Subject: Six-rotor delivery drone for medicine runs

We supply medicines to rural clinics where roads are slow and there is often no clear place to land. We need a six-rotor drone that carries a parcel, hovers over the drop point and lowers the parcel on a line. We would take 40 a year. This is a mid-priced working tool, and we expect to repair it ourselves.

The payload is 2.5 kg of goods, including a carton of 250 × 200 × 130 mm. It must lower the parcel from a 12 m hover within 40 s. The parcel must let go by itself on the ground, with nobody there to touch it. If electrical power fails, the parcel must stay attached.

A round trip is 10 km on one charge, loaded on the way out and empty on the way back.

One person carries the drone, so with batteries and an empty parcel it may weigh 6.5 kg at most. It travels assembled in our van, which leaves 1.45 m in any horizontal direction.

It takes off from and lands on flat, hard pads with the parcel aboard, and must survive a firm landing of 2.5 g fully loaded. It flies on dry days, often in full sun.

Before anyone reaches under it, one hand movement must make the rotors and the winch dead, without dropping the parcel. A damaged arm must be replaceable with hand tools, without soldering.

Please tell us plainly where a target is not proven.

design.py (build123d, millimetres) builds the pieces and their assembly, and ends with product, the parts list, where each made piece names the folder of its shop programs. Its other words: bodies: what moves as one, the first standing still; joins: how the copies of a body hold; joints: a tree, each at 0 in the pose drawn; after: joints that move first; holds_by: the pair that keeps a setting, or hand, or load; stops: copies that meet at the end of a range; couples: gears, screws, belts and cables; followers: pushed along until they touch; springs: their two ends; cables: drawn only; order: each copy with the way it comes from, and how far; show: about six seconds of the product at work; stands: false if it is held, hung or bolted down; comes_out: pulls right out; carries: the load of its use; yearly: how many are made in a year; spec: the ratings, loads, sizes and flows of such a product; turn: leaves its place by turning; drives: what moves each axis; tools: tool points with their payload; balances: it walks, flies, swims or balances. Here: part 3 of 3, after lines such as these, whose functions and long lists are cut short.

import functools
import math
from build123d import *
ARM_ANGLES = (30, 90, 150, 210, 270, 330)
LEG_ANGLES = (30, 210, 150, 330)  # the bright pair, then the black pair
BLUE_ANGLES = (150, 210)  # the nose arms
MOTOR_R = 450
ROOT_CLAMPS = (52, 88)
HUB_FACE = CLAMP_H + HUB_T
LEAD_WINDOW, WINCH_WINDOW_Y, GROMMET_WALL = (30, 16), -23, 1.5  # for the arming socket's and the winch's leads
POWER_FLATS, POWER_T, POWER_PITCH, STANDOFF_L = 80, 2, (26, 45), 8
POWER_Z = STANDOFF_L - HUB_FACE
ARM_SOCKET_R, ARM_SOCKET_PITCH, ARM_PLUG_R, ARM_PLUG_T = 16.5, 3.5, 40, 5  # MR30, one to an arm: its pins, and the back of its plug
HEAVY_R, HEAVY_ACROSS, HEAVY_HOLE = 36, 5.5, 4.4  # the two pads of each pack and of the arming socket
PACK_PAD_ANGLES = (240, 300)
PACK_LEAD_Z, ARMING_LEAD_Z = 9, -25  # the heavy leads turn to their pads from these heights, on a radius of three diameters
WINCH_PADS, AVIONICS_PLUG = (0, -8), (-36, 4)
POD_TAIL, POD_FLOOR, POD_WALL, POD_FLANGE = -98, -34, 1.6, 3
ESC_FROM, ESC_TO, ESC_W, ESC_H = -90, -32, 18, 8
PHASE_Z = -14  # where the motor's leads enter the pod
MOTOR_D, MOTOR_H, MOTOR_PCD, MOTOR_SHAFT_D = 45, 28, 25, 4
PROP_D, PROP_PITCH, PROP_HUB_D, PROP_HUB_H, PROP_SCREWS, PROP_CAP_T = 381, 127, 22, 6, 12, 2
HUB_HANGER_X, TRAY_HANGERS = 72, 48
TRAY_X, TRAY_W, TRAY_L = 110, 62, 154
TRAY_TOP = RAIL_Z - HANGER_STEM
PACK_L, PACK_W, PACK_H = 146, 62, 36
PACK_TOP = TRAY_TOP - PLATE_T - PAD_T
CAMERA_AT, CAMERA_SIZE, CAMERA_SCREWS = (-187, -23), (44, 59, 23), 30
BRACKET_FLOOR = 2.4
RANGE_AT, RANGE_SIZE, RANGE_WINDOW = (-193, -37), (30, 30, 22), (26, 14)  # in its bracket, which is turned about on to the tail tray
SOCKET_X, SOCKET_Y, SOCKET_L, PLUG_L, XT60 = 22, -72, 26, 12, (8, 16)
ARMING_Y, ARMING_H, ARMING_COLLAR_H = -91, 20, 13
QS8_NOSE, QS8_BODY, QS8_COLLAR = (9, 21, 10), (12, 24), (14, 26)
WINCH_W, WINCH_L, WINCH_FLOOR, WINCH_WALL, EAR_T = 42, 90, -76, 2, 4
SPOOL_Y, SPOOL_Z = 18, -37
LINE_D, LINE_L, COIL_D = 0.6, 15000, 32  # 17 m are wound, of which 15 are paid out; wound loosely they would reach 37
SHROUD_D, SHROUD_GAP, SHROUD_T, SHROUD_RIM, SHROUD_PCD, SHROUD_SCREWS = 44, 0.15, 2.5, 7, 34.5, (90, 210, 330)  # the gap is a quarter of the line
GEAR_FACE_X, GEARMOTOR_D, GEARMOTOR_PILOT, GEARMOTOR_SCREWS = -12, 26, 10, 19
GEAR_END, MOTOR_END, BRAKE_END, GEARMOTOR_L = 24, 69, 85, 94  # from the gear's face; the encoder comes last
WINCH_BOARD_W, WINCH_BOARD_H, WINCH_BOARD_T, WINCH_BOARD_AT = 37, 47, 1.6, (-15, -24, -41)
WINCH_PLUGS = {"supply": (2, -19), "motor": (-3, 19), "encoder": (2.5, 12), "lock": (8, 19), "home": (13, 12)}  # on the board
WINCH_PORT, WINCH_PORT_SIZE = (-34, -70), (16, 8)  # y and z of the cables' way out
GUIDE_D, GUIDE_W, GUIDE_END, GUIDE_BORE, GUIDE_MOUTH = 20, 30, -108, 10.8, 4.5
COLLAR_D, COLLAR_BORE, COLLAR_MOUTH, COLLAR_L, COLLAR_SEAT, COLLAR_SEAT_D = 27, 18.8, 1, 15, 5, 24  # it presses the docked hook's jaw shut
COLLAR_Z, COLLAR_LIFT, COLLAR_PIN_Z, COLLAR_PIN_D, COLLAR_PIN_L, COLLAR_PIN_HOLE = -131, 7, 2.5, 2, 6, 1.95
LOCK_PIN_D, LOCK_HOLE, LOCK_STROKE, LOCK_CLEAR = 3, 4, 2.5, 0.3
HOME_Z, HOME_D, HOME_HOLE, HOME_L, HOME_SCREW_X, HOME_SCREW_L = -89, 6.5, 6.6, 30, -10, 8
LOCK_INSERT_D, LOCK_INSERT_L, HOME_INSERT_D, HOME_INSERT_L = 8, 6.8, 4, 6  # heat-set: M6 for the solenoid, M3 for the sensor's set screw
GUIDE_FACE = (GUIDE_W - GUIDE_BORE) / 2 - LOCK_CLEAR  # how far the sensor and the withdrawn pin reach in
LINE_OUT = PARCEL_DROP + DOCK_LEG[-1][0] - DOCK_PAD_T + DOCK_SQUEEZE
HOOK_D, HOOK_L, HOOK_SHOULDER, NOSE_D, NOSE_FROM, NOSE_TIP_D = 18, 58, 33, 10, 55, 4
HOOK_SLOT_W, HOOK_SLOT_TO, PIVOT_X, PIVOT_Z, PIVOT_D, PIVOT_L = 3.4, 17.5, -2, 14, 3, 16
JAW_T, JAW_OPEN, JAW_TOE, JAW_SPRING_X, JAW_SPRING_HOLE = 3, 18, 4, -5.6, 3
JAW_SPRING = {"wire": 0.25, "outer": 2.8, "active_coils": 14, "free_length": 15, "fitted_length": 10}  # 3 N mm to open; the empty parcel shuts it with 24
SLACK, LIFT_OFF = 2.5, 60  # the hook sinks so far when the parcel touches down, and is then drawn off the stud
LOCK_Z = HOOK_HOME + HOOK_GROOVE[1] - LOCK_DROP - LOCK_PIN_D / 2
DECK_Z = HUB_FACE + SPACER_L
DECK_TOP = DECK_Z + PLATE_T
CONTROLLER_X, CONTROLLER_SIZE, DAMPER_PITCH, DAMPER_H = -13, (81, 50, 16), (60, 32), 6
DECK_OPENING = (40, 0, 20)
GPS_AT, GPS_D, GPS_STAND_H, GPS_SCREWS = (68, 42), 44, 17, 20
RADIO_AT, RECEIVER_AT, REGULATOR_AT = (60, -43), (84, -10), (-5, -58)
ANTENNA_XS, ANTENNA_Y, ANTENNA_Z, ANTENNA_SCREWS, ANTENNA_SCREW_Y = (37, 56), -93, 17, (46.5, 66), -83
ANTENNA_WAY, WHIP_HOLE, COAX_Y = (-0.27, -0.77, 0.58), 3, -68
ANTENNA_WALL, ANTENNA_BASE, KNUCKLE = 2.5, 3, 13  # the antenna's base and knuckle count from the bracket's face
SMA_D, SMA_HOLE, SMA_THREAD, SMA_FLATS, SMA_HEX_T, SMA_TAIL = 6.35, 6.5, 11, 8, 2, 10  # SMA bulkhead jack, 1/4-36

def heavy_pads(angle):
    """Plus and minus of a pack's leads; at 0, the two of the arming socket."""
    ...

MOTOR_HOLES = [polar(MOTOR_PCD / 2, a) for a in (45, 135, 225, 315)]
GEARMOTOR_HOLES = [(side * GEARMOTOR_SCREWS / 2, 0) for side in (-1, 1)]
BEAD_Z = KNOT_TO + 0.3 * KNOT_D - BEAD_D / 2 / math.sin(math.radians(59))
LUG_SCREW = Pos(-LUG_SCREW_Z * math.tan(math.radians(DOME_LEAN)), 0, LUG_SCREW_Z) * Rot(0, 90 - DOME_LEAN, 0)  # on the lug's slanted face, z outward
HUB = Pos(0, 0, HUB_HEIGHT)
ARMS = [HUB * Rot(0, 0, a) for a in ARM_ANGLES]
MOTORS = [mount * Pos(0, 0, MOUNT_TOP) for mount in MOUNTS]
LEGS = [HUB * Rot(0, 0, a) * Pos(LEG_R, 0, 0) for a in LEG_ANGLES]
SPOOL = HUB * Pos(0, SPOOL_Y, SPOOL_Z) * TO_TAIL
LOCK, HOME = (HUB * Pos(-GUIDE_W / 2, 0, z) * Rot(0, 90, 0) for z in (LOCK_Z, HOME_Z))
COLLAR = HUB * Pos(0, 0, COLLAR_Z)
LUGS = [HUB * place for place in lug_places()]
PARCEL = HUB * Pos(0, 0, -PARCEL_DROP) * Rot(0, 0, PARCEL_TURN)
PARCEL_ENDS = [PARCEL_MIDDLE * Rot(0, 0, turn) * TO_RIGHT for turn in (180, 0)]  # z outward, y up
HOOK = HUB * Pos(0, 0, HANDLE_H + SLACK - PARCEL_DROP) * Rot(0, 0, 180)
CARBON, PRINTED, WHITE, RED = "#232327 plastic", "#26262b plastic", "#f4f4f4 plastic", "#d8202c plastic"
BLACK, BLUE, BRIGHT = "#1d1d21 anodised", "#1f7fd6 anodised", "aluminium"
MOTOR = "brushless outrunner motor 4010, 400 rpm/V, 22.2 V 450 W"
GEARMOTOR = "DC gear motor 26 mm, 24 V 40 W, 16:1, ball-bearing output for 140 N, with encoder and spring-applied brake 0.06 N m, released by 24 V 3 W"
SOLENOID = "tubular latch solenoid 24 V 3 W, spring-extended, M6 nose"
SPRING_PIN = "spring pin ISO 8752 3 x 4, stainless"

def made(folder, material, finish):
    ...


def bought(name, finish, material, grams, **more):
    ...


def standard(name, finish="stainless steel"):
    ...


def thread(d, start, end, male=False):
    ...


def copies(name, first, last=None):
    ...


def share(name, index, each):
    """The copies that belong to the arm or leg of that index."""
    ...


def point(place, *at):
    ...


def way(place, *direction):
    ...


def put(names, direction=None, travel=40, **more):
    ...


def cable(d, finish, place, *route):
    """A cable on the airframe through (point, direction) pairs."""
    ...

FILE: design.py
def of_arm(name, index):
    """The black or the blue copy of a piece of that arm."""
    angle = ARM_ANGLES[index]
    kind = [a for a in ARM_ANGLES if (a in BLUE_ANGLES) == (angle in BLUE_ANGLES)]
    return f"{'Blue ' + name.lower() if angle in BLUE_ANGLES else name}-{kind.index(angle) + 1}"


def propeller_of(index):
    return f"Propeller {'CW' if index % 2 else 'CCW'}-{index // 2 + 1}"


def leg_plate(side, index):
    return f"{'Black' if index > 1 else 'Bright'} {side} leg plate-{index % 2 + 1}"


ABOVE, BELOW, NOSE, TAIL, NEAR, FAR = (0, 0, 1), (0, 0, -1), (-1, 0, 0), (1, 0, 0), (0, -1, 0), (0, 1, 0)
SIX, FOUR = range(len(ARM_ANGLES)), range(len(LEG_ANGLES))
ROOT_HALVES = 2 * len(ARM_ANGLES) * len(ROOT_CLAMPS)


def arm_steps(k):
    motor = [f"{name}-{k + 1}" for name in ("Motor base", "Motor stator", "Magnet ring", "Motor bell")] + share("Motor bearing", k, 2)
    return {"group": f"arm {k + 1}", "steps": [
        put(of_arm("Motor mount", k)),
        put(f"Mount pin-{k + 1}", BELOW, 10),
        put(motor, ABOVE),
        put(share("Motor screw", k, 4), BELOW),
        {"group": f"tube {k + 1}", "steps": [put(f"Arm tube-{k + 1}"), *[put(name, way(ARMS[k], side, 0, 0), 10) for name, side in zip(share("Tube bush", k, 2), (-1, 1))]]},
        put(f"@tube {k + 1}", ABOVE),
        put(of_arm("Mount cap", k), ABOVE),
        put(share("Cap screw", k, 4), ABOVE),
        {"group": f"pod {k + 1}", "steps": [put(f"Pod-{k + 1}"), put(f"Speed controller-{k + 1}", ABOVE)]},
        put(f"@pod {k + 1}", BELOW),
        put(share("Pod screw", k, 4), BELOW),
    ]}


def leg_steps(k):
    left, right, first = way(LEGS[k], 0, 1, 0), way(LEGS[k], 0, -1, 0), ROOT_HALVES + 4 * k
    return [
        {"group": f"leg {k + 1}", "steps": [
            put(leg_plate("left", k)),
            put(share("Leg screw", k, 4) + share("Shin screw", k, 2), left),
            {"group": f"leg clamp {k + 1}", "steps": [put(f"Clamp half-{first + 2}"), put(f"Leg pin-{k + 1}", left, 10)]},
            put(f"@leg clamp {k + 1}", right),
            put([f"Clamp half-{first + 1}", *share("Spacer", k, 2)], right),
            put(f"Foot-{k + 1}", right),
        ]},
        put(f"@leg {k + 1}", left, 50),
        put(copies("Clamp half", first + 3, first + 4), right),
        put(leg_plate("right", k), right),
        put(share("Leg nut", k, 6), right, 20),
    ]


def tray_steps(k):
    hangers = copies("Rail hanger", 5 + 4 * k, 8 + 4 * k)
    camera = [
        put("Camera bracket-1", ABOVE),
        put(copies("Bracket screw", 1, 2), BELOW),
        put("Camera-1", BELOW),
        put(copies("Camera screw", 1, 2), ABOVE),
    ]
    ranging = [
        put("Range bracket-1", ABOVE),
        put(copies("Bracket screw", 3, 4), BELOW),
        put("Range sensor-1", ABOVE),
    ]
    return [
        {"group": f"tray {k + 1}", "steps": [
            put(f"Tray-{k + 1}"),
            put(hangers, ABOVE),
            put(copies("Hanger screw", 5 + 4 * k, 8 + 4 * k), BELOW),
            *(camera, ranging)[k],
            put(share("Pack pad", k, 2), BELOW),
        ]},
        put(f"@tray {k + 1}", (NOSE, TAIL)[k], 70),
    ]


def root_clamp_steps(k):
    """An arm's inner upper half, with its pin, goes on the hub screws."""
    return [
        {"group": f"root clamp {k + 1}", "steps": [put(f"Clamp half-{ROOT_HALVES // 2 + 2 * k + 1}"), put(f"Root pin-{k + 1}", ABOVE, 10)]},
        put(f"@root clamp {k + 1}", BELOW),
    ]


def cap_steps(k):
    outward = way(PARCEL_ENDS[k], 0, 0, 1)
    return [
        {"group": f"cap {k + 1}", "steps": [put(f"Parcel cap-{k + 1}"), put([f"Floor catch-{k + 1}", f"Roof catch-{k + 1}"], [-v for v in outward])]},
        put(f"@cap {k + 1}", outward),
    ]


def arm_cables(arm):
    """Supply and signal from the arm's plug through the tube to the speed controller, and the three phases on to the motor."""
    plug_z, turn, end = POWER_Z + POWER_T + ARM_PLUG_T / 2, MOTOR_R + ESC_TO, POD_FLOOR + POD_WALL + ESC_H - 2
    cables = []
    for d, finish, y in ((3, RED, ARM_SOCKET_PITCH), (3, "black rubber", -ARM_SOCKET_PITCH), (1.6, WHITE, 0)):
        cables.append(cable(d, finish, arm, ((ARM_SOCKET_R, y, plug_z - 1), TAIL), ((ARM_PLUG_R, y, plug_z), TAIL), ((120, y, 2), TAIL), ((turn - 60, y, -4), TAIL), ((turn + 1, y, -5), TAIL),
                            ((turn + 1 + (-5 - end) / 2, y, (end - 5) / 2), BELOW), ((turn + 1, y, end), NOSE), ((turn, y, end), NOSE)))
    for x in (-3.2, 0, 3.2):
        cables.append(cable(3, "black rubber", arm * Pos(MOTOR_R, 0, 0), ((ESC_TO, -2 * x, end - 4), TAIL), ((x - 14, -1.5 * x - 1, end - 1), (1, 0, 0.4)), ((x, 17, PHASE_Z), FAR), ((x, 25, PHASE_Z), FAR),
                            ((x, 34, PHASE_Z + 9), ABOVE), ((x, 25, PHASE_Z + 18), NEAR), ((x, MOTOR_D / 2 - 0.5, PHASE_Z + 18), NEAR)))
    return cables


def pack_cables(side, angle):
    """From the pack to its plug and its balance plug, and from the socket to the power board."""
    front, plug_end, top = -PACK_L / 2, SOCKET_X + SOCKET_L + PLUG_L, POWER_Z + POWER_T
    arches = ((((side * 27, -54.5, 0.5), (side * 0.4, 1, 2.2)), ((side * 26, -41.5, PACK_LEAD_Z), (-side * 0.2, 1, 0))),
              (((side * 24, -57, 3.5), (-side * 0.2, 1, 1.2)), ((side * 20.5, -45.5, PACK_LEAD_Z), (-side * 0.5, 1, 0))))
    cables = []
    for finish, x, z, out, arch, (pad_x, pad_y) in zip((RED, "black rubber"), (90, 96), (-8.5, -1.5), (0, 5), arches, heavy_pads(angle)):
        cables.append(cable(4.5, finish, HUB, ((side * x, front, PACK_TOP - 10), NEAR), ((side * (x + 5), front - 19, PACK_TOP + 9), (side * 0.25, 0, 1)), ((side * (x + 5), front - 13, -30 + out), (-side * 0.4, 0.3, 1)),
                            ((side * (HUB_HANGER_X + 8), SOCKET_Y - 5, z), (-side, 0.5, 0.4)), ((side * plug_end, SOCKET_Y, z), (-side, 0, 0))))  # clear over the bottom plate's ear
        cables.append(cable(4.5, finish, HUB, ((side * (SOCKET_X + 3.5), SOCKET_Y + XT60[0] / 2, z), FAR), *arch, ((pad_x, pad_y, top), BELOW)))
    cables.append(cable(2.5, RED, HUB, ((side * (TRAY_X + 4), front, PACK_TOP - 10), (side * 0.6, -1, 0)), ((side * (TRAY_X + 18), front - 3, PACK_TOP - 10), (side, 0.5, 0))))
    return cables


def winch_cables():
    """From the board's sockets down through the port, to the gearmotor and the dock; the supply comes down through its grommet."""
    board_x, board_y, board_z = WINCH_BOARD_AT
    plugs = {name: (board_x + WINCH_BOARD_T, board_y + u, board_z + v) for name, (u, v) in WINCH_PLUGS.items()}
    port_y, port_z = WINCH_PORT
    flank, tail = SPOOL_Y - GEARMOTOR_D / 2, GEAR_FACE_X - GEARMOTOR_L

    def out(name, across, reach):
        y = port_y + across
        return (plugs[name], TAIL), ((reach, (plugs[name][1] + y) / 2, -46), (0, -0.2, -1)), ((-4, y, port_z), NOSE), ((-WINCH_W / 2, y, port_z), NOSE)

    return [
        cable(3.5, "black rubber", HUB, ((*WINCH_PADS, POWER_Z), (0, -1, -1)), ((0, WINCH_WINDOW_Y + 7, -HUB_FACE), (0.2, -0.6, -1)), ((5, -16, -45), BELOW), (plugs["supply"], NOSE)),
        cable(3.5, "black rubber", HUB, *out("motor", -4.5, 10), ((-50, -28, -58), (-1, 0.7, 0.9)), ((tail + 16, -12, SPOOL_Z), (-0.3, 1, 0)), ((tail + 16, flank, SPOOL_Z), FAR)),
        cable(1.6, WHITE, HUB, *out("encoder", -1.5, 14), ((-36, -38, -56), ABOVE), ((-46, -30, -26), (-1, 0.6, 0)), ((tail + 5, -12, -32), (-0.3, 1, -0.3)), ((tail + 5, flank + 1, SPOOL_Z), FAR)),
        cable(2.5, "black rubber", HUB, *out("lock", 1, 12), ((-58, -20, -84), (-0.3, 0.7, -1)), ((-52, -3, LOCK_Z + 1), (0.8, 0.5, -0.2)), ((-GUIDE_W / 2 - 24, 0, LOCK_Z), TAIL)),
        cable(2.5, "black rubber", HUB, *out("home", 4, 15), ((-48, -22, -74), (-0.7, 0.7, -0.4)), ((-52, -7, -84), (0.4, 0.8, -0.5)), ((GUIDE_FACE - GUIDE_W / 2 - HOME_L, 0, HOME_Z), TAIL)),
    ]


def hub_cables():
    top, deck, (hole, _, _) = POWER_Z + POWER_T, DECK_TOP, DECK_OPENING
    controller_top, controller_end = deck + DAMPER_H + CONTROLLER_SIZE[2], CONTROLLER_X + CONTROLLER_SIZE[0] / 2
    arming = [cable(5.8, "black rubber", HUB, ((x, ARMING_Y + QS8_COLLAR[1] / 2, -24), FAR), ((HEAVY_R / 2 + 0.2 * x, -56 - x, -24.5), (1, 0.2, 0)), ((HEAVY_R + x, -34, ARMING_LEAD_Z), FAR),
                    ((HEAVY_R + x, pad_y + ARMING_LEAD_Z - POWER_Z, ARMING_LEAD_Z), FAR), ((pad_x, pad_y, POWER_Z), ABOVE))
              for x, (pad_x, pad_y) in zip((-3.2, 3.2), heavy_pads(0))]
    coax = [cable(1.8, "black rubber", HUB, ((x, ANTENNA_Y + ANTENNA_WALL + SMA_TAIL, ANTENNA_Z), FAR), ((x, COAX_Y - 7, ANTENNA_Z + 0.5), (0, 1, 0.15)), ((x, COAX_Y, DECK_Z + 1), (0, 0.2, 1)), ((x + 3, RADIO_AT[1] - 14, deck + 7), FAR)) for x in ANTENNA_XS]
    return [
        *arming,
        *coax,
        cable(3, "grey plastic", HUB, ((0, 0, top), ABOVE), ((14, 0, 10), TAIL), ((hole, 0, 34), ABOVE), ((hole, 0, controller_top), ABOVE), ((hole - 10, 0, controller_top + 10), NOSE), ((hole - 20, 0, controller_top), BELOW)),
        cable(2.5, RED, HUB, ((*AVIONICS_PLUG, top), ABOVE), ((-22, -3, 12), (1, -0.4, 0)), ((10, -9, 13), (1, -0.1, 0.1)), ((hole - 3, -12, 26), (0.4, -0.4, 1)), ((33, -36, 44), (-0.4, -1, 0)), ((REGULATOR_AT[0] + 19, REGULATOR_AT[1], deck + 5), NOSE)),
        cable(2.5, "black rubber", HUB, ((REGULATOR_AT[0] - 8, REGULATOR_AT[1] + 10, deck + 5), FAR), ((REGULATOR_AT[0] - 8, -CONTROLLER_SIZE[1] / 2, deck + 13), FAR)),
        cable(2.5, "black rubber", HUB, ((GPS_AT[0] - GPS_D / 2, GPS_AT[1], deck + GPS_STAND_H + 4), NOSE), ((16, CONTROLLER_SIZE[1] / 2, deck + 14), NEAR)),
        cable(2.5, "black rubber", HUB, ((RADIO_AT[0] - 24, RADIO_AT[1] + 4, deck + 6), NOSE), ((14, -CONTROLLER_SIZE[1] / 2, deck + 12), FAR)),
        cable(2.5, "black rubber", HUB, ((RECEIVER_AT[0] - 12, RECEIVER_AT[1] + 4, deck + 7), NOSE), ((controller_end, -6, deck + 14), NOSE)),
        cable(2.5, "#1f6f9f plastic", HUB, ((CAMERA_AT[0] + 12, CAMERA_AT[1], TRAY_TOP), ABOVE), ((-140, -24, -8), (1, 0, 0.3)), ((-100, -14, 16), (1, 0.1, 0.3)), ((-44, -14, 20), TAIL), ((-26, -14, 21), (1, 0, 0.2)), ((-16, -14, deck + DAMPER_H), ABOVE)),
        cable(2.5, "#1f6f9f plastic", HUB, ((-RANGE_AT[0] - 8, -RANGE_AT[1], TRAY_TOP + BRACKET_FLOOR + RANGE_SIZE[2]), ABOVE), ((140, 24, -8), (-1, 0, 0.3)), ((100, 14, 16), (-1, -0.1, 0.3)), ((44, 14, 20), NOSE), ((18, 14, 20), NOSE), ((0, 14, 21), (-1, 0, 0.2)), ((-10, 14, deck + DAMPER_H), ABOVE)),
    ]


DEGREES_PER_MM = 360 / (math.pi * (COIL_D + LINE_D))
DOCKED = -LINE_OUT * DEGREES_PER_MM


def flight(second, **moves):
    return {**{f"rotor {k + 1}": 720 * second * (-1) ** k for k in SIX}, **moves}


product = {
    "name": "Six-rotor delivery drone with parcel winch",
    "yearly": 40,
    "pieces": {
        "Bottom plate": made("bottom_plate", "aluminium 6061-T6", BLACK),
        "Top plate": made("top_plate", "aluminium 6061-T6", BLACK),
        "Deck": made("deck", "phenolic laminate", CARBON),
        "Tray": made("tray", "phenolic laminate", CARBON),
        "Clamp half": made("clamp_half", "aluminium 6061-T6", BLACK),

        "Motor mount": made("motor_mount", "aluminium 6061-T6", BLACK),
        "Blue motor mount": made("motor_mount", "aluminium 6061-T6", BLUE),
        "Mount cap": made("mount_cap", "aluminium 6061-T6", BLACK),
        "Blue mount cap": made("mount_cap", "aluminium 6061-T6", BLUE),
        "Pod": made("pod", "ASA", PRINTED),
        "Propeller cap": made("propeller_cap", "aluminium 6061-T6", "aluminium"),
        "Bright left leg plate": made("leg_plate_left", "aluminium 7075-T6", BRIGHT),
        "Bright right leg plate": made("leg_plate_right", "aluminium 7075-T6", BRIGHT),
        "Black left leg plate": made("leg_plate_left", "aluminium 7075-T6", BLACK),
        "Black right leg plate": made("leg_plate_right", "aluminium 7075-T6", BLACK),
        "Spacer": made("spacer", "aluminium 6061-T6", BLACK),
        "Foot": made("foot", "rubber EPDM", "black rubber"),
        "Rail": made("rail", "aluminium 6061-T6", BLACK),
        "Rail hanger": made("rail_hanger", "aluminium 6061-T6", BLACK),
        "Pack pad": made("pack_pad", "foam", "black rubber"),
        "Camera bracket": made("camera_bracket", "ASA", PRINTED),
        "Range bracket": made("range_bracket", "ASA", PRINTED),
        "Power board": made("power_board", "FR4", "blue plastic"),
        "Winch board": made("winch_board", "FR4", "green plastic"),
        "Winch housing": made("winch_housing", "PETG", "#2c3a55 plastic"),
        "Winch cover": made("winch_cover", "PETG", "#2c3a55 plastic"),
        "Spool shroud": made("spool_shroud", "aluminium 6061-T6", "aluminium"),
        "Spool": made("spool", "aluminium 6061-T6", "aluminium"),
        "Socket holder": made("socket_holder", "ASA", PRINTED),
        "Arming bracket": made("arming_bracket", "ASA", PRINTED),
        "Dock collar": made("dock_collar", "acetal (POM)", "black plastic"),
        "Collar spring": made("collar_spring", "stainless steel 304", "stainless steel"),
        "Jaw spring": made("jaw_spring", "stainless steel 304", "stainless steel"),
        "Dock": made("dock", "PETG", PRINTED),
        "Dock pad": made("dock_pad", "foam", "#55555a plastic"),
        "Dome": made("dome", "ASA", WHITE),
        "Dome lug": made("dome_lug", "ASA", PRINTED),
        "GPS stand": made("gps_stand", "ASA", PRINTED),
        "Antenna bracket": made("antenna_bracket", "ASA", PRINTED),
        "Hook": made("hook", "aluminium 6061-T6", "#45454c anodised"),
        "Jaw": made("jaw", "stainless steel 304", "stainless steel"),
        "Stud": made("stud", "stainless steel 303", "stainless steel"),
        "Handle": made("handle", "aluminium 5052-H32", "aluminium"),
        "Backing plate": made("backing_plate", "aluminium 5052-H32", "aluminium"),
        "Parcel sleeve": made("parcel_sleeve", "ABS", WHITE),
        "Parcel cap": made("parcel_cap", "ABS", WHITE),
        "Parcel rib": made("parcel_rib", "ABS", WHITE),
        "Floor catch": made("floor_catch", "ASA", WHITE),
        "Roof catch": made("roof_catch", "ASA", WHITE),
        "Arm tube": bought("roll-wrapped carbon fibre tube 22 x 20, cut to 376 and drilled by its supplier", "#2b2a30 plastic", "carbon fibre", 38),
        "Tube bush": bought("open nylon cable bush for a 20 mm bore", "black plastic", "PA6", 0.4),
        "Grommet": bought("split oval rubber grommet for a 30 x 16 hole in 1.5 sheet", "black rubber", "rubber", 1),
        **{f"{name} pin": bought(SPRING_PIN, "stainless steel", "stainless steel", 0.15) for name in ("Root", "Mount", "Leg")},
        "Motor base": bought(MOTOR, BRIGHT, "aluminium", 18, threads=[thread(3, (x, y, 0), (x, y, 5)) for x, y in MOTOR_HOLES]),
        "Motor stator": bought(MOTOR, "copper", "steel", 60),
        "Motor bearing": bought(MOTOR, "steel", "steel", 1),
        "Magnet ring": bought(MOTOR, "black paint", "steel", 36),
        "Motor bell": bought(MOTOR, BRIGHT, "aluminium", 16, threads=[thread(3, (x, 0, MOTOR_H), (x, 0, MOTOR_H - 5.5)) for x in (-PROP_SCREWS / 2, PROP_SCREWS / 2)]),
        "Propeller CCW": bought("carbon fibre propeller 15 x 5, counter-clockwise", CARBON, "carbon fibre", 24),
        "Propeller CW": bought("carbon fibre propeller 15 x 5, clockwise", CARBON, "carbon fibre", 24),
        "Speed controller": bought("brushless speed controller 40 A, 6 cells, with heat sink", "#a8966a paint", "aluminium", 22),
        "Pack": bought("lithium-polymer battery pack 6S 22.2 V 4.4 Ah 25C, with protection and thermistor", "#3a3832 plastic", "plastic", 620),
        "Strap": bought("hook-and-loop battery strap 20 mm", "black fabric", "fabric", 4),
        "Balance plug": bought("balance plug JST XH, 7 ways", WHITE, "plastic", 1),
        "Pack socket": bought("XT60 socket with sleeve", "black plastic", "plastic", 5),
        "Pack plug": bought("XT60 plug", "#e8a020 plastic", "plastic", 4),
        "Arming socket": bought("QS8-S anti-spark socket, 110 A, 300 A peak", "black plastic", "plastic", 16),
        "Arming loop": bought("QS8-S arming plug with 8 AWG loop and 150 A fuse", RED, "plastic", 42),
        "Camera": bought("downward camera that finds printed marks, 5 V 2 W", "#55544a plastic", "plastic", 70, threads=[thread(3, (0, y, 0), (0, y, -7)) for y in (-CAMERA_SCREWS / 2, CAMERA_SCREWS / 2)]),
        "Range sensor": bought("laser range sensor 40 m, for full sun, 5 V 1 W", "black plastic", "plastic", 15),
        "Gearmotor": bought(GEARMOTOR, "black paint", "steel", 225, threads=[thread(3, (*hole, 0), (*hole, -7)) for hole in GEARMOTOR_HOLES]),
        "Gearmotor shaft": bought(GEARMOTOR, "steel", "steel", 8),
        "Line coil": bought("braided polyethylene line 0.6 mm, 450 N, 17 m", "#d8dcc8 plastic", "HDPE", 4),
        "Line bead": bought("polished stainless rigging bead 5 x 1.5", "stainless steel", "stainless steel", 0.4),
        "Line eye": bought("ceramic line guide 6 x 2 x 4", WHITE, "ceramic", 0.3),
        "Solenoid": bought(SOLENOID, "zinc steel", "steel", 14, threads=[thread(6, (0, 0, 0), (0, 0, 7), male=True)]),
        "Lock pin": bought(SOLENOID, "steel", "steel", 1),
        "Home sensor": bought("inductive proximity sensor, smooth 6.5 mm barrel, 3 mm on all metals, NPN, 10 to 30 V", "stainless steel", "steel", 6),
        "Flight controller": bought("flight controller with gyroscopes, accelerometers and barometer, 5 V 2 W", "black plastic", "plastic", 38),
        "Damper": bought("self-adhesive gel damper 13 x 6", "blue plastic", "silicone", 0.7),
        "GPS receiver": bought("satellite receiver with compass, 5 V 0.3 W", "black plastic", "plastic", 22),
        "Radio": bought("telemetry radio 900 MHz, 5 V 1 W", "#30507a plastic", "plastic", 15),
        "Receiver": bought("remote-control receiver 433 MHz, 5 V 0.3 W", "black plastic", "plastic", 10),
        "Regulator": bought("step-down regulator 5 V 3 A with fuse", "black plastic", "plastic", 12),
        "Whip": bought("wire whip antenna 433 MHz", "stainless steel", "steel", 3),
        **{name: bought(f"swivel {kind} antenna 900 MHz with SMA plug", "#303036 plastic", "plastic", grams, threads=[thread(SMA_D, (0, -ANTENNA_BASE, 0), (0, ANTENNA_WALL - SMA_THREAD, 0))])
           for name, kind, grams in (("Antenna", "dipole", 15), ("Stub antenna", "stub", 4))},
        "Antenna jack": bought("SMA bulkhead jack on RG178", "brass", "brass", 3, threads=[thread(SMA_D, (0, 0, 0), (0, 0, SMA_THREAD), male=True)]),
        "Jack nut": bought("SMA bulkhead nut 1/4-36", "brass", "brass", 0.4, threads=[thread(SMA_D, (0, 0, 0), (0, 0, SMA_HEX_T))]),
        "Antenna tie": bought("cable tie 2.5 mm", "black plastic", "PA6", 0.2),
        "Lock insert": bought("heat-set insert M6 x 6.8 for an 8.0 hole", "brass", "brass", 1.3, threads=[thread(6, (0, 0, 0), (0, 0, -LOCK_INSERT_L))]),
        "Hub screw": standard("ISO7380 M3x35"),
        "Leg screw": standard("ISO7380 M3x35"),
        "Shin screw": standard("ISO7380 M3x20"),
        "Deck screw": standard("ISO7380 M3x16"),
        "Handle screw": standard("ISO7380 M3x10"),
        **{name: standard("ISO7380 M3x8") for name in ("Hanger screw", "Camera screw", "Gearmotor screw", "Winch screw", "Arming screw")},
        "Board screw": standard("ISO7380 M3x6"),
        "Cap screw": standard("ISO4762 M2.5x12"),
        "Pod screw": standard("ISO4762 M2.5x8"),
        "Motor screw": standard("ISO4762 M3x8"),
        "Propeller screw": standard("ISO4762 M3x12"),
        **{f"{name} screw": standard("TAPPING 2.9x9.5") for name in ("Bracket", "Stand", "Antenna", "Lug", "Dome", "Holder", "Cover", "Shroud")},
        "Winch board screw": standard("TAPPING 2.9x6.5"),
        "Dock screw": standard("TAPPING 2.9x13"),
        "Hanger set screw": standard("ISO4026 M3x4"),
        "Spool set screw": standard("ISO4026 M4x5"),
        **{f"{name} nut": standard("ISO10511 M3") for name in ("Hub", "Leg", "Handle")},
        "Stud nut": standard("ISO10511 M4"),
        "Sensor insert": standard("INSERT M3x6", "brass"),
        "Sensor set screw": standard("ISO4026 M3x8"),
        "Press nut": standard("CLINCH M3"),
        "Standoff": standard("STANDOFF M3x8"),
        "Collar pin": standard("ISO2338 2x6"),
        "Jaw pin": standard("ISO2338 3x16"),
    },
    "bodies": {
        "airframe": ["Bottom plate-1"],
        **{f"rotor {k + 1}": [f"Motor bell-{k + 1}", f"Magnet ring-{k + 1}", propeller_of(k), f"Propeller cap-{k + 1}", *share("Propeller screw", k, 2)] for k in SIX},
        "spool": ["Spool-1", "Line coil-1", "Spool set screw-1", "Gearmotor shaft-1"],
        "lock": ["Lock pin-1"],
        "collar": ["Dock collar-1", *copies("Collar pin", 1, 2)],
        "hook": ["Hook-1", "Jaw pin-1", "Line bead-1", "Jaw spring-1"],
        "jaw": ["Jaw-1"],
        "parcel": ["Stud-1", "Stud nut-1", "Handle-1", "Backing plate-1", "Parcel sleeve-1", *copies("Handle screw", 1, 4), *copies("Handle nut", 1, 4),
                   *[copy for name in ("Parcel rib", "Parcel cap", "Floor catch", "Roof catch") for copy in copies(name, 1, 2)]],
    },
    "joins": [  # screws in tapped metal, set screws and the solenoid's nose also take medium threadlocker
        *[[name, "Bottom plate-1", "press"] for name in copies("Press nut", 1, 6) + copies("Standoff", 1, 4)],
        *[[name, "Top plate-1", "press"] for name in copies("Press nut", 7, 12)],
        *[[name, "Bottom plate-1", "snap"] for name in copies("Grommet", 1, 2)],
        *[[f"Root pin-{k + 1}", f"Clamp half-{ROOT_HALVES // 2 + 2 * k + 1}", "press"] for k in SIX],
        *[[f"Mount pin-{k + 1}", of_arm("Motor mount", k), "press"] for k in SIX],
        *[[f"Leg pin-{k + 1}", f"Clamp half-{ROOT_HALVES + 4 * k + 2}", "press"] for k in FOUR],
        *[[name, f"Arm tube-{k + 1}", "clamp"] for k in SIX for name in [*share("Clamp half", k, 2), *share("Clamp half", k + 6, 2), of_arm("Motor mount", k), of_arm("Mount cap", k)]],
        *[[name, f"Arm tube-{ARM_ANGLES.index(LEG_ANGLES[k]) + 1}", "clamp"] for k in FOUR for name in share("Clamp half", ROOT_HALVES // 4 + k, 4)],
        *[[name, f"Arm tube-{k + 1}", "glue"] for k in SIX for name in share("Tube bush", k, 2)],
        *[[f"Speed controller-{k + 1}", f"Pod-{k + 1}", "glue"] for k in SIX],  # foam tape
        *[[name, f"Tray-{k + 1}", "glue"] for k in (0, 1) for name in share("Pack pad", k, 2)],  # self-adhesive
        *[[name, f"{held}-{k + 1}", "tie"] for k in (0, 1) for name in share("Strap", k, 2) for held in ("Tray", "Pack")],  # drawn tight and shut by hook and loop
        *[[f"Pack plug-{k}", f"Pack socket-{k}", "press"] for k in (1, 2)],  # sprung contacts grip, and part by hand
        ["Arming loop-1", "Arming socket-1", "press"],  # sprung contacts grip, and part by hand
        *[[name, "Dock collar-1", "press"] for name in copies("Collar pin", 1, 2)],
        ["Line coil-1", "Spool-1", "linked"],
        ["Line eye-1", "Dock-1", "glue"],
        *[[name, "Dock-1", "press"] for name in ("Lock insert-1", "Sensor insert-1")],  # knurled, and melted in
        *[[name, "Dock-1", "glue"] for name in copies("Dock pad", 1, 2)],
        *[[name, other, "glue"] for name in copies("Damper", 1, 4) for other in ("Deck-1", "Flight controller-1")],
        *[[name, "Deck-1", "glue"] for name in ("Radio-1", "Receiver-1", "Regulator-1")],  # foam tape
        ["GPS receiver-1", "GPS stand-1", "glue"],  # foam tape
        ["Range sensor-1", "Range bracket-1", "glue"],  # foam tape
        ["Whip-1", "Receiver-1", "press"],  # it screws on the receiver's jack
        ["Antenna tie-1", "Antenna-1", "tie"],
        ["Jaw pin-1", "Hook-1", "press"],
        *[[name, "Parcel sleeve-1", "glue"] for name in copies("Parcel rib", 1, 2)],  # solvent cement, as for the catches
        *[[f"{name}-{k}", other, how] for k in (1, 2) for name in ("Floor catch", "Roof catch") for other, how in ((f"Parcel cap-{k}", "glue"), ("Parcel sleeve-1", "snap"))],
    ],
    "joints": [
        *[{"name": f"rotor {k + 1}", "type": "hinge", "on": "airframe", "moves": f"rotor {k + 1}", "at": point(MOTORS[k], 0, 0, 11), "axis": ABOVE} for k in SIX],
        {"name": "spool", "type": "hinge", "on": "airframe", "moves": "spool", "at": point(SPOOL, 0, 0, 0), "axis": TAIL, "range": [DOCKED, (LINE_L - LINE_OUT) * DEGREES_PER_MM]},
        {"name": "line", "type": "cord", "on": "airframe", "moves": "hook", "at": point(HUB, 0, 0, WINCH_FLOOR), "axis": BELOW, "range": [-LINE_OUT, LINE_L - LINE_OUT]},
        {"name": "lock", "type": "slide", "on": "airframe", "moves": "lock", "at": point(LOCK, 0, 0, 0), "axis": TAIL, "range": [0, LOCK_STROKE]},
        {"name": "collar", "type": "slide", "on": "airframe", "moves": "collar", "at": point(COLLAR, 0, 0, COLLAR_SEAT), "axis": ABOVE, "range": [0, COLLAR_LIFT]},
        {"name": "parcel", "type": "turn-slide", "on": "hook", "moves": "parcel", "at": point(HOOK, 0, 0, JAW_TOE), "axis": ABOVE, "range": {"slide": [-LIFT_OFF, SLACK], "turn": [-180, 180]}, "after": {"jaw": JAW_OPEN}, "comes_out": True, "holds_by": "load"},
        {"name": "jaw", "type": "hinge", "on": "hook", "moves": "jaw", "at": point(HOOK, PIVOT_X, 0, PIVOT_Z), "axis": way(HOOK, 0, -1, 0), "range": [0, JAW_OPEN], "after": {"parcel.slide": SLACK}, "holds_by": "load"},
    ],
    "stops": [
        {"joint": "jaw", "at": 0, "between": ["Jaw-1", "Hook-1"]},
        {"joint": "jaw", "at": JAW_OPEN, "between": ["Jaw-1", "Hook-1"]},
        {"joint": "parcel.slide", "at": SLACK, "between": ["Handle-1", "Hook-1"]},
        *[{"joint": "collar", "at": at, "between": ["Collar pin-1", "Dock-1"]} for at in (0, COLLAR_LIFT)],
    ],
    "springs": [
        {"copy": "Collar spring-1", "from": ["collar", point(COLLAR, 0, 0, COLLAR_SEAT)], "to": ["airframe", point(HUB, 0, 0, GUIDE_END)]},
        {"copy": "Jaw spring-1", "from": ["jaw", point(HOOK, JAW_SPRING_X, 0, HOOK_SLOT_TO)], "to": ["hook", point(HOOK, JAW_SPRING_X, 0, HOOK_SLOT_TO + JAW_SPRING["fitted_length"])]},
    ],
    "followers": [{"joint": "collar", "between": ["Dock collar-1", "Jaw-1"], "toward": -1}],
    "couples": [{"follows": "line", "drive": "spool", "ratio": 1 / DEGREES_PER_MM, "drum": "Line coil-1"}],
    "drives": [
        *[{"joint": f"rotor {k + 1}", "by": [f"Motor stator-{k + 1}", f"Magnet ring-{k + 1}"], "rated": 0.35, "peak": 0.47, "speed": 42000} for k in SIX],
        {"joint": "spool", "by": ["Gearmotor-1", "Gearmotor shaft-1"], "rated": 0.7, "peak": 1.1, "speed": 2400, "brake": True},
        {"joint": "lock", "by": ["Solenoid-1", "Lock pin-1"], "rated": 1.5, "peak": 3, "speed": 100},
    ],
    "tools": [{"on": "Hook-1", "at": point(HOOK, 0, 0, JAW_TOE), "payload_kg": 2.5}],
    "balances": True,
    # Rails
    #   BAT, 22.2 V, 40 A in a loaded hover, 90 A at rated torque and 123 A for seconds: two packs in parallel, each through its XT60 plug and 10 AWG, to the power board.
    #     The packs take braking current back. The board measures their voltage by a divider and their current by four shunts in parallel.
    #   VMOT, the same: BAT through the arming loop, 8 AWG and its 150 A fuse; a suppressor clamps it when the loop is out.
    #     Pulling the loop cuts all six rotors and the winch; the brake then closes and the lock pin springs home.
    #   5 V, 3 A: the regulator, plugged into BAT behind a 2 A fuse, so that the avionics stay alive. The winch board makes its own 5 V, 50 mA.
    # Loads
    #   Rotor motors 1 to 6, 15 A each and 20 A peak: a 40 A speed controller in each pod; 16 AWG pair and signal wire through the tube to one MR30 plug; three phases to the motor.
    #   Gearmotor, 3 A peak, and its brake, 0.13 A: the winch board's DRV8871 bridge and a low-side switch; four cores on one plug. The brake holds whenever its current fails.
    #     A shunt in the motor's lead gives the line's pull, so paying out stops at touchdown. Encoder: two inputs; four cores.
    #   Lock solenoid, 0.13 A: a second low-side switch; two cores. Home sensor: its input; three cores.
    #   Winch board: four cores from the power board, VMOT behind a 5 A fuse and the 3.3 V serial pair, on a five-way plug that fits no other socket.
    #   Flight controller: 5 V from the regulator; one ribbon to the power board with six throttle signals, the winch's serial pair and the packs' voltage and current.
    #   Satellite receiver, radio, remote-control receiver (the kill command), camera and range sensor: one cable each to the flight controller, with 5 V.
    "cables": [
        {"d": LINE_D, "finish": "#d8dcc8 plastic", "through": [["airframe", point(HUB, 0, SPOOL_Y - (COIL_D + LINE_D) / 2, SPOOL_Z), BELOW], ["airframe", point(HUB, 0, 0, WINCH_FLOOR), BELOW], *[["hook", point(HOOK, 0, 0, z), BELOW] for z in (HOOK_L, BEAD_Z)]]},
        *[c for arm in ARMS for c in arm_cables(arm)],
        *[c for side, angle in zip((-1, 1), PACK_PAD_ANGLES) for c in pack_cables(side, angle)],
        *winch_cables(),
        *hub_cables(),
    ],
    "order": [
        put("Bottom plate-1"),
        put(copies("Press nut", 1, 6), ABOVE, 10),
        put(copies("Standoff", 1, 4), BELOW, 15),
        put(copies("Grommet", 1, 2), BELOW, 10),
        put("Power board-1", ABOVE),  # the leads of the pack sockets, the arming socket and the winch are soldered to it on the bench
        put(copies("Board screw", 1, 4), ABOVE),
        put(copies("Rail hanger", 1, 4), BELOW),
        put(copies("Hanger screw", 1, 4), ABOVE),
        put(copies("Pack socket", 1, 2), ABOVE),
        put(copies("Socket holder", 1, 2), ABOVE),
        put(copies("Holder screw", 1, 4), BELOW),
        {"group": "top plate", "steps": [  # built upside down: the screws pilot the halves
            put("Top plate-1"),
            put(copies("Press nut", 7, 12), BELOW, 10),
            put(copies("Hub screw", 1, 24), ABOVE, 50),
            *[step for k in SIX for step in root_clamp_steps(k)],
            put(copies("Clamp half", 13, 24)[1::2], BELOW),
            put(copies("Clamp half", 1, 12), BELOW),
        ]},
        put("@top plate", ABOVE),
        put(copies("Hub nut", 1, 24), BELOW),  # left slack until each arm has slid in against its pin and is plugged in
        *[step for k in SIX for step in (arm_steps(k), put(f"@arm {k + 1}", way(ARMS[k], 1, 0, 0), 70))],
        *[step for k in FOUR for step in leg_steps(k)],
        {"group": "winch", "steps": [
            put("Winch housing-1"),
            {"group": "gearmotor", "steps": [put("Spool shroud-1"), put(["Gearmotor-1", "Gearmotor shaft-1"], NOSE, 30), put(copies("Gearmotor screw", 1, 2), TAIL, 25)]},
            put("@gearmotor", TAIL, 130),
            put(copies("Shroud screw", 1, len(SHROUD_SCREWS)), TAIL),
            {"group": "spool", "steps": [put("Spool-1"), put("Line coil-1", in_place="wound")]},
            put("@spool", TAIL),
            put("Spool set screw-1", ABOVE, 25),
            put("Winch board-1", path=[[3, 0, 0], [0, 0, 55]]),
            put(copies("Winch board screw", 1, 2), TAIL),
        ]},
        put("@winch", BELOW, 60),
        put(copies("Winch screw", 1, 4), BELOW, 70),
        {"group": "arming socket", "steps": [put("Arming bracket-1"), put("Arming socket-1", ABOVE)]},
        put("@arming socket", BELOW),  # after the winch: its leads pass under one of the housing's ears
        put(copies("Arming screw", 1, 2), BELOW),
        {"group": "dock", "steps": [
            put("Dock-1"),
            put("Line eye-1", ABOVE, 10),
            put("Collar spring-1", BELOW, 30),
            put("Dock collar-1", BELOW, 20),
            *[put(name, side, 8) for name, side in zip(copies("Collar pin", 1, 2), (FAR, NEAR))],
            put("Lock insert-1", NOSE, 10),
            put(["Solenoid-1", "Lock pin-1"], NOSE, 20),
            put("Sensor insert-1", ABOVE, 10),
            put("Home sensor-1", NOSE, 20),
            put("Sensor set screw-1", ABOVE, 15),
            put(copies("Dock pad", 1, 2), BELOW, 15),
        ]},
        put("@dock", BELOW),
        put(copies("Dock screw", 1, 4), BELOW, 100),
        put("Winch cover-1", path=[[8, 0, 0], [0, 0, -8], [40, 0, 0]]),  # after the line is threaded and the board's five plugs are in
        put(copies("Cover screw", 1, 4), TAIL, 20),
        put(copies("Rail", 1, 2), TAIL, 290),
        *[step for k in (0, 1) for step in tray_steps(k)],
        put(copies("Hanger set screw", 1, 12)[::2], NEAR, 15),
        put(copies("Hanger set screw", 1, 12)[1::2], FAR, 15),
        {"group": "deck", "steps": [
            put("Deck-1"),
            put([*copies("Dome lug", 1, 4), "GPS stand-1"], ABOVE),
            put(copies("Lug screw", 1, 8) + copies("Stand screw", 1, 2), BELOW),
            {"group": "jacks", "steps": [put("Antenna bracket-1"), put(copies("Antenna jack", 1, 2), FAR, 25), put(copies("Jack nut", 1, 2), NEAR, 15)]},
            put("@jacks", BELOW),
            put(copies("Antenna screw", 1, 2), ABOVE),
            put([*copies("Damper", 1, 4), "Radio-1", "Receiver-1", "Regulator-1", "GPS receiver-1"], ABOVE),
            put(["Flight controller-1", "Whip-1"], ABOVE),
        ]},
        put(copies("Spacer", 9, 14), ABOVE),
        put("@deck", ABOVE),
        put(copies("Deck screw", 1, 6), ABOVE),
        put("Dome-1", ABOVE, 190),
        *[put(f"Dome screw-{k + 1}", way(LUGS[k] * LUG_SCREW, 0, 0, 1), 20) for k in range(len(LUGS))],
        put("Antenna-1", NEAR, 20),
        put("Stub antenna-1", NEAR, 10),
        put("Antenna tie-1", in_place="tied"),
        put(copies("Pack", 1, 2), BELOW, 50),
        put(copies("Strap", 1, 4), in_place="tied"),
        put(copies("Balance plug", 1, 2), NEAR, 20),
        put("Pack plug-1", NOSE, 8),
        put("Pack plug-2", TAIL, 8),
        put([propeller_of(k) for k in SIX], ABOVE),
        put(copies("Propeller cap", 1, 6), ABOVE),
        put(copies("Propeller screw", 1, 12), ABOVE),
        {"group": "parcel", "steps": [
            put("Handle-1"),
            put("Stud-1", ABOVE),
            put("Stud nut-1", BELOW),
            put("Parcel sleeve-1", BELOW),
            put(copies("Handle screw", 1, 4), ABOVE),
            put("Backing plate-1", path=[[0, 0, -20], [200 * v for v in way(PARCEL, 0, 1, 0)]]),
            put(copies("Handle nut", 1, 4), path=[[0, 0, -20], [200 * v for v in way(PARCEL, 0, 1, 0)]]),
            *[put(f"Parcel rib-{k + 1}", way(end, 0, 0, 1), 100) for k, end in enumerate(PARCEL_ENDS)],
        ]},
        {"group": "load", "steps": [
            put("@parcel"),
            {"group": "hook", "steps": [put("Hook-1"), put(["Line bead-1", "Jaw spring-1"], BELOW)]},
            put("@hook", ABOVE),
            put("Jaw-1", way(HOOK, 1, 0, 0)),
            put("Jaw pin-1", FAR, 25),
        ]},
        # Later parcels are loaded with the power off, the hook on the lock pin and the collar on its jaw:
        # the parcel slides in under the standing aircraft, its stud 3 clear of the bell, and is lifted until the stud's cone clicks past the toe.
        put("@load", BELOW),
        *[step for k in (0, 1) for step in cap_steps(k)],
        put("Arming loop-1", BELOW, 15),
    ],
    "show": [
        {"move": flight(1.8, spool=DOCKED), "seconds": 1.8, "steady": True},
        {"move": flight(2.2, lock=LOCK_STROKE), "seconds": 0.4, "steady": True},
        {"move": flight(2.6, lock=0), "seconds": 0.4, "steady": True},
        {"move": flight(4.6, spool=0, **{"parcel.turn": 40}), "seconds": 2, "steady": True},
        {"move": flight(5, spool=SLACK * DEGREES_PER_MM, **{"parcel.slide": SLACK}), "seconds": 0.4, "steady": True},
        {"move": flight(5.4, jaw=JAW_OPEN), "seconds": 0.4, "steady": True},
        {"move": flight(6.4, spool=-LIFT_OFF * DEGREES_PER_MM, **{"parcel.slide": -LIFT_OFF}), "seconds": 1, "steady": True},
    ],
    "carries": [{"on": ["Parcel sleeve-1"], "newtons": 25}],
    "stands": False,
    "spec": {
        "loads": [{"on": "Foot-1", "newtons": 55, "way": ABOVE}],
        "grams": 4950,
        "volts": 22.2,
        "watts": 900,
    },
}
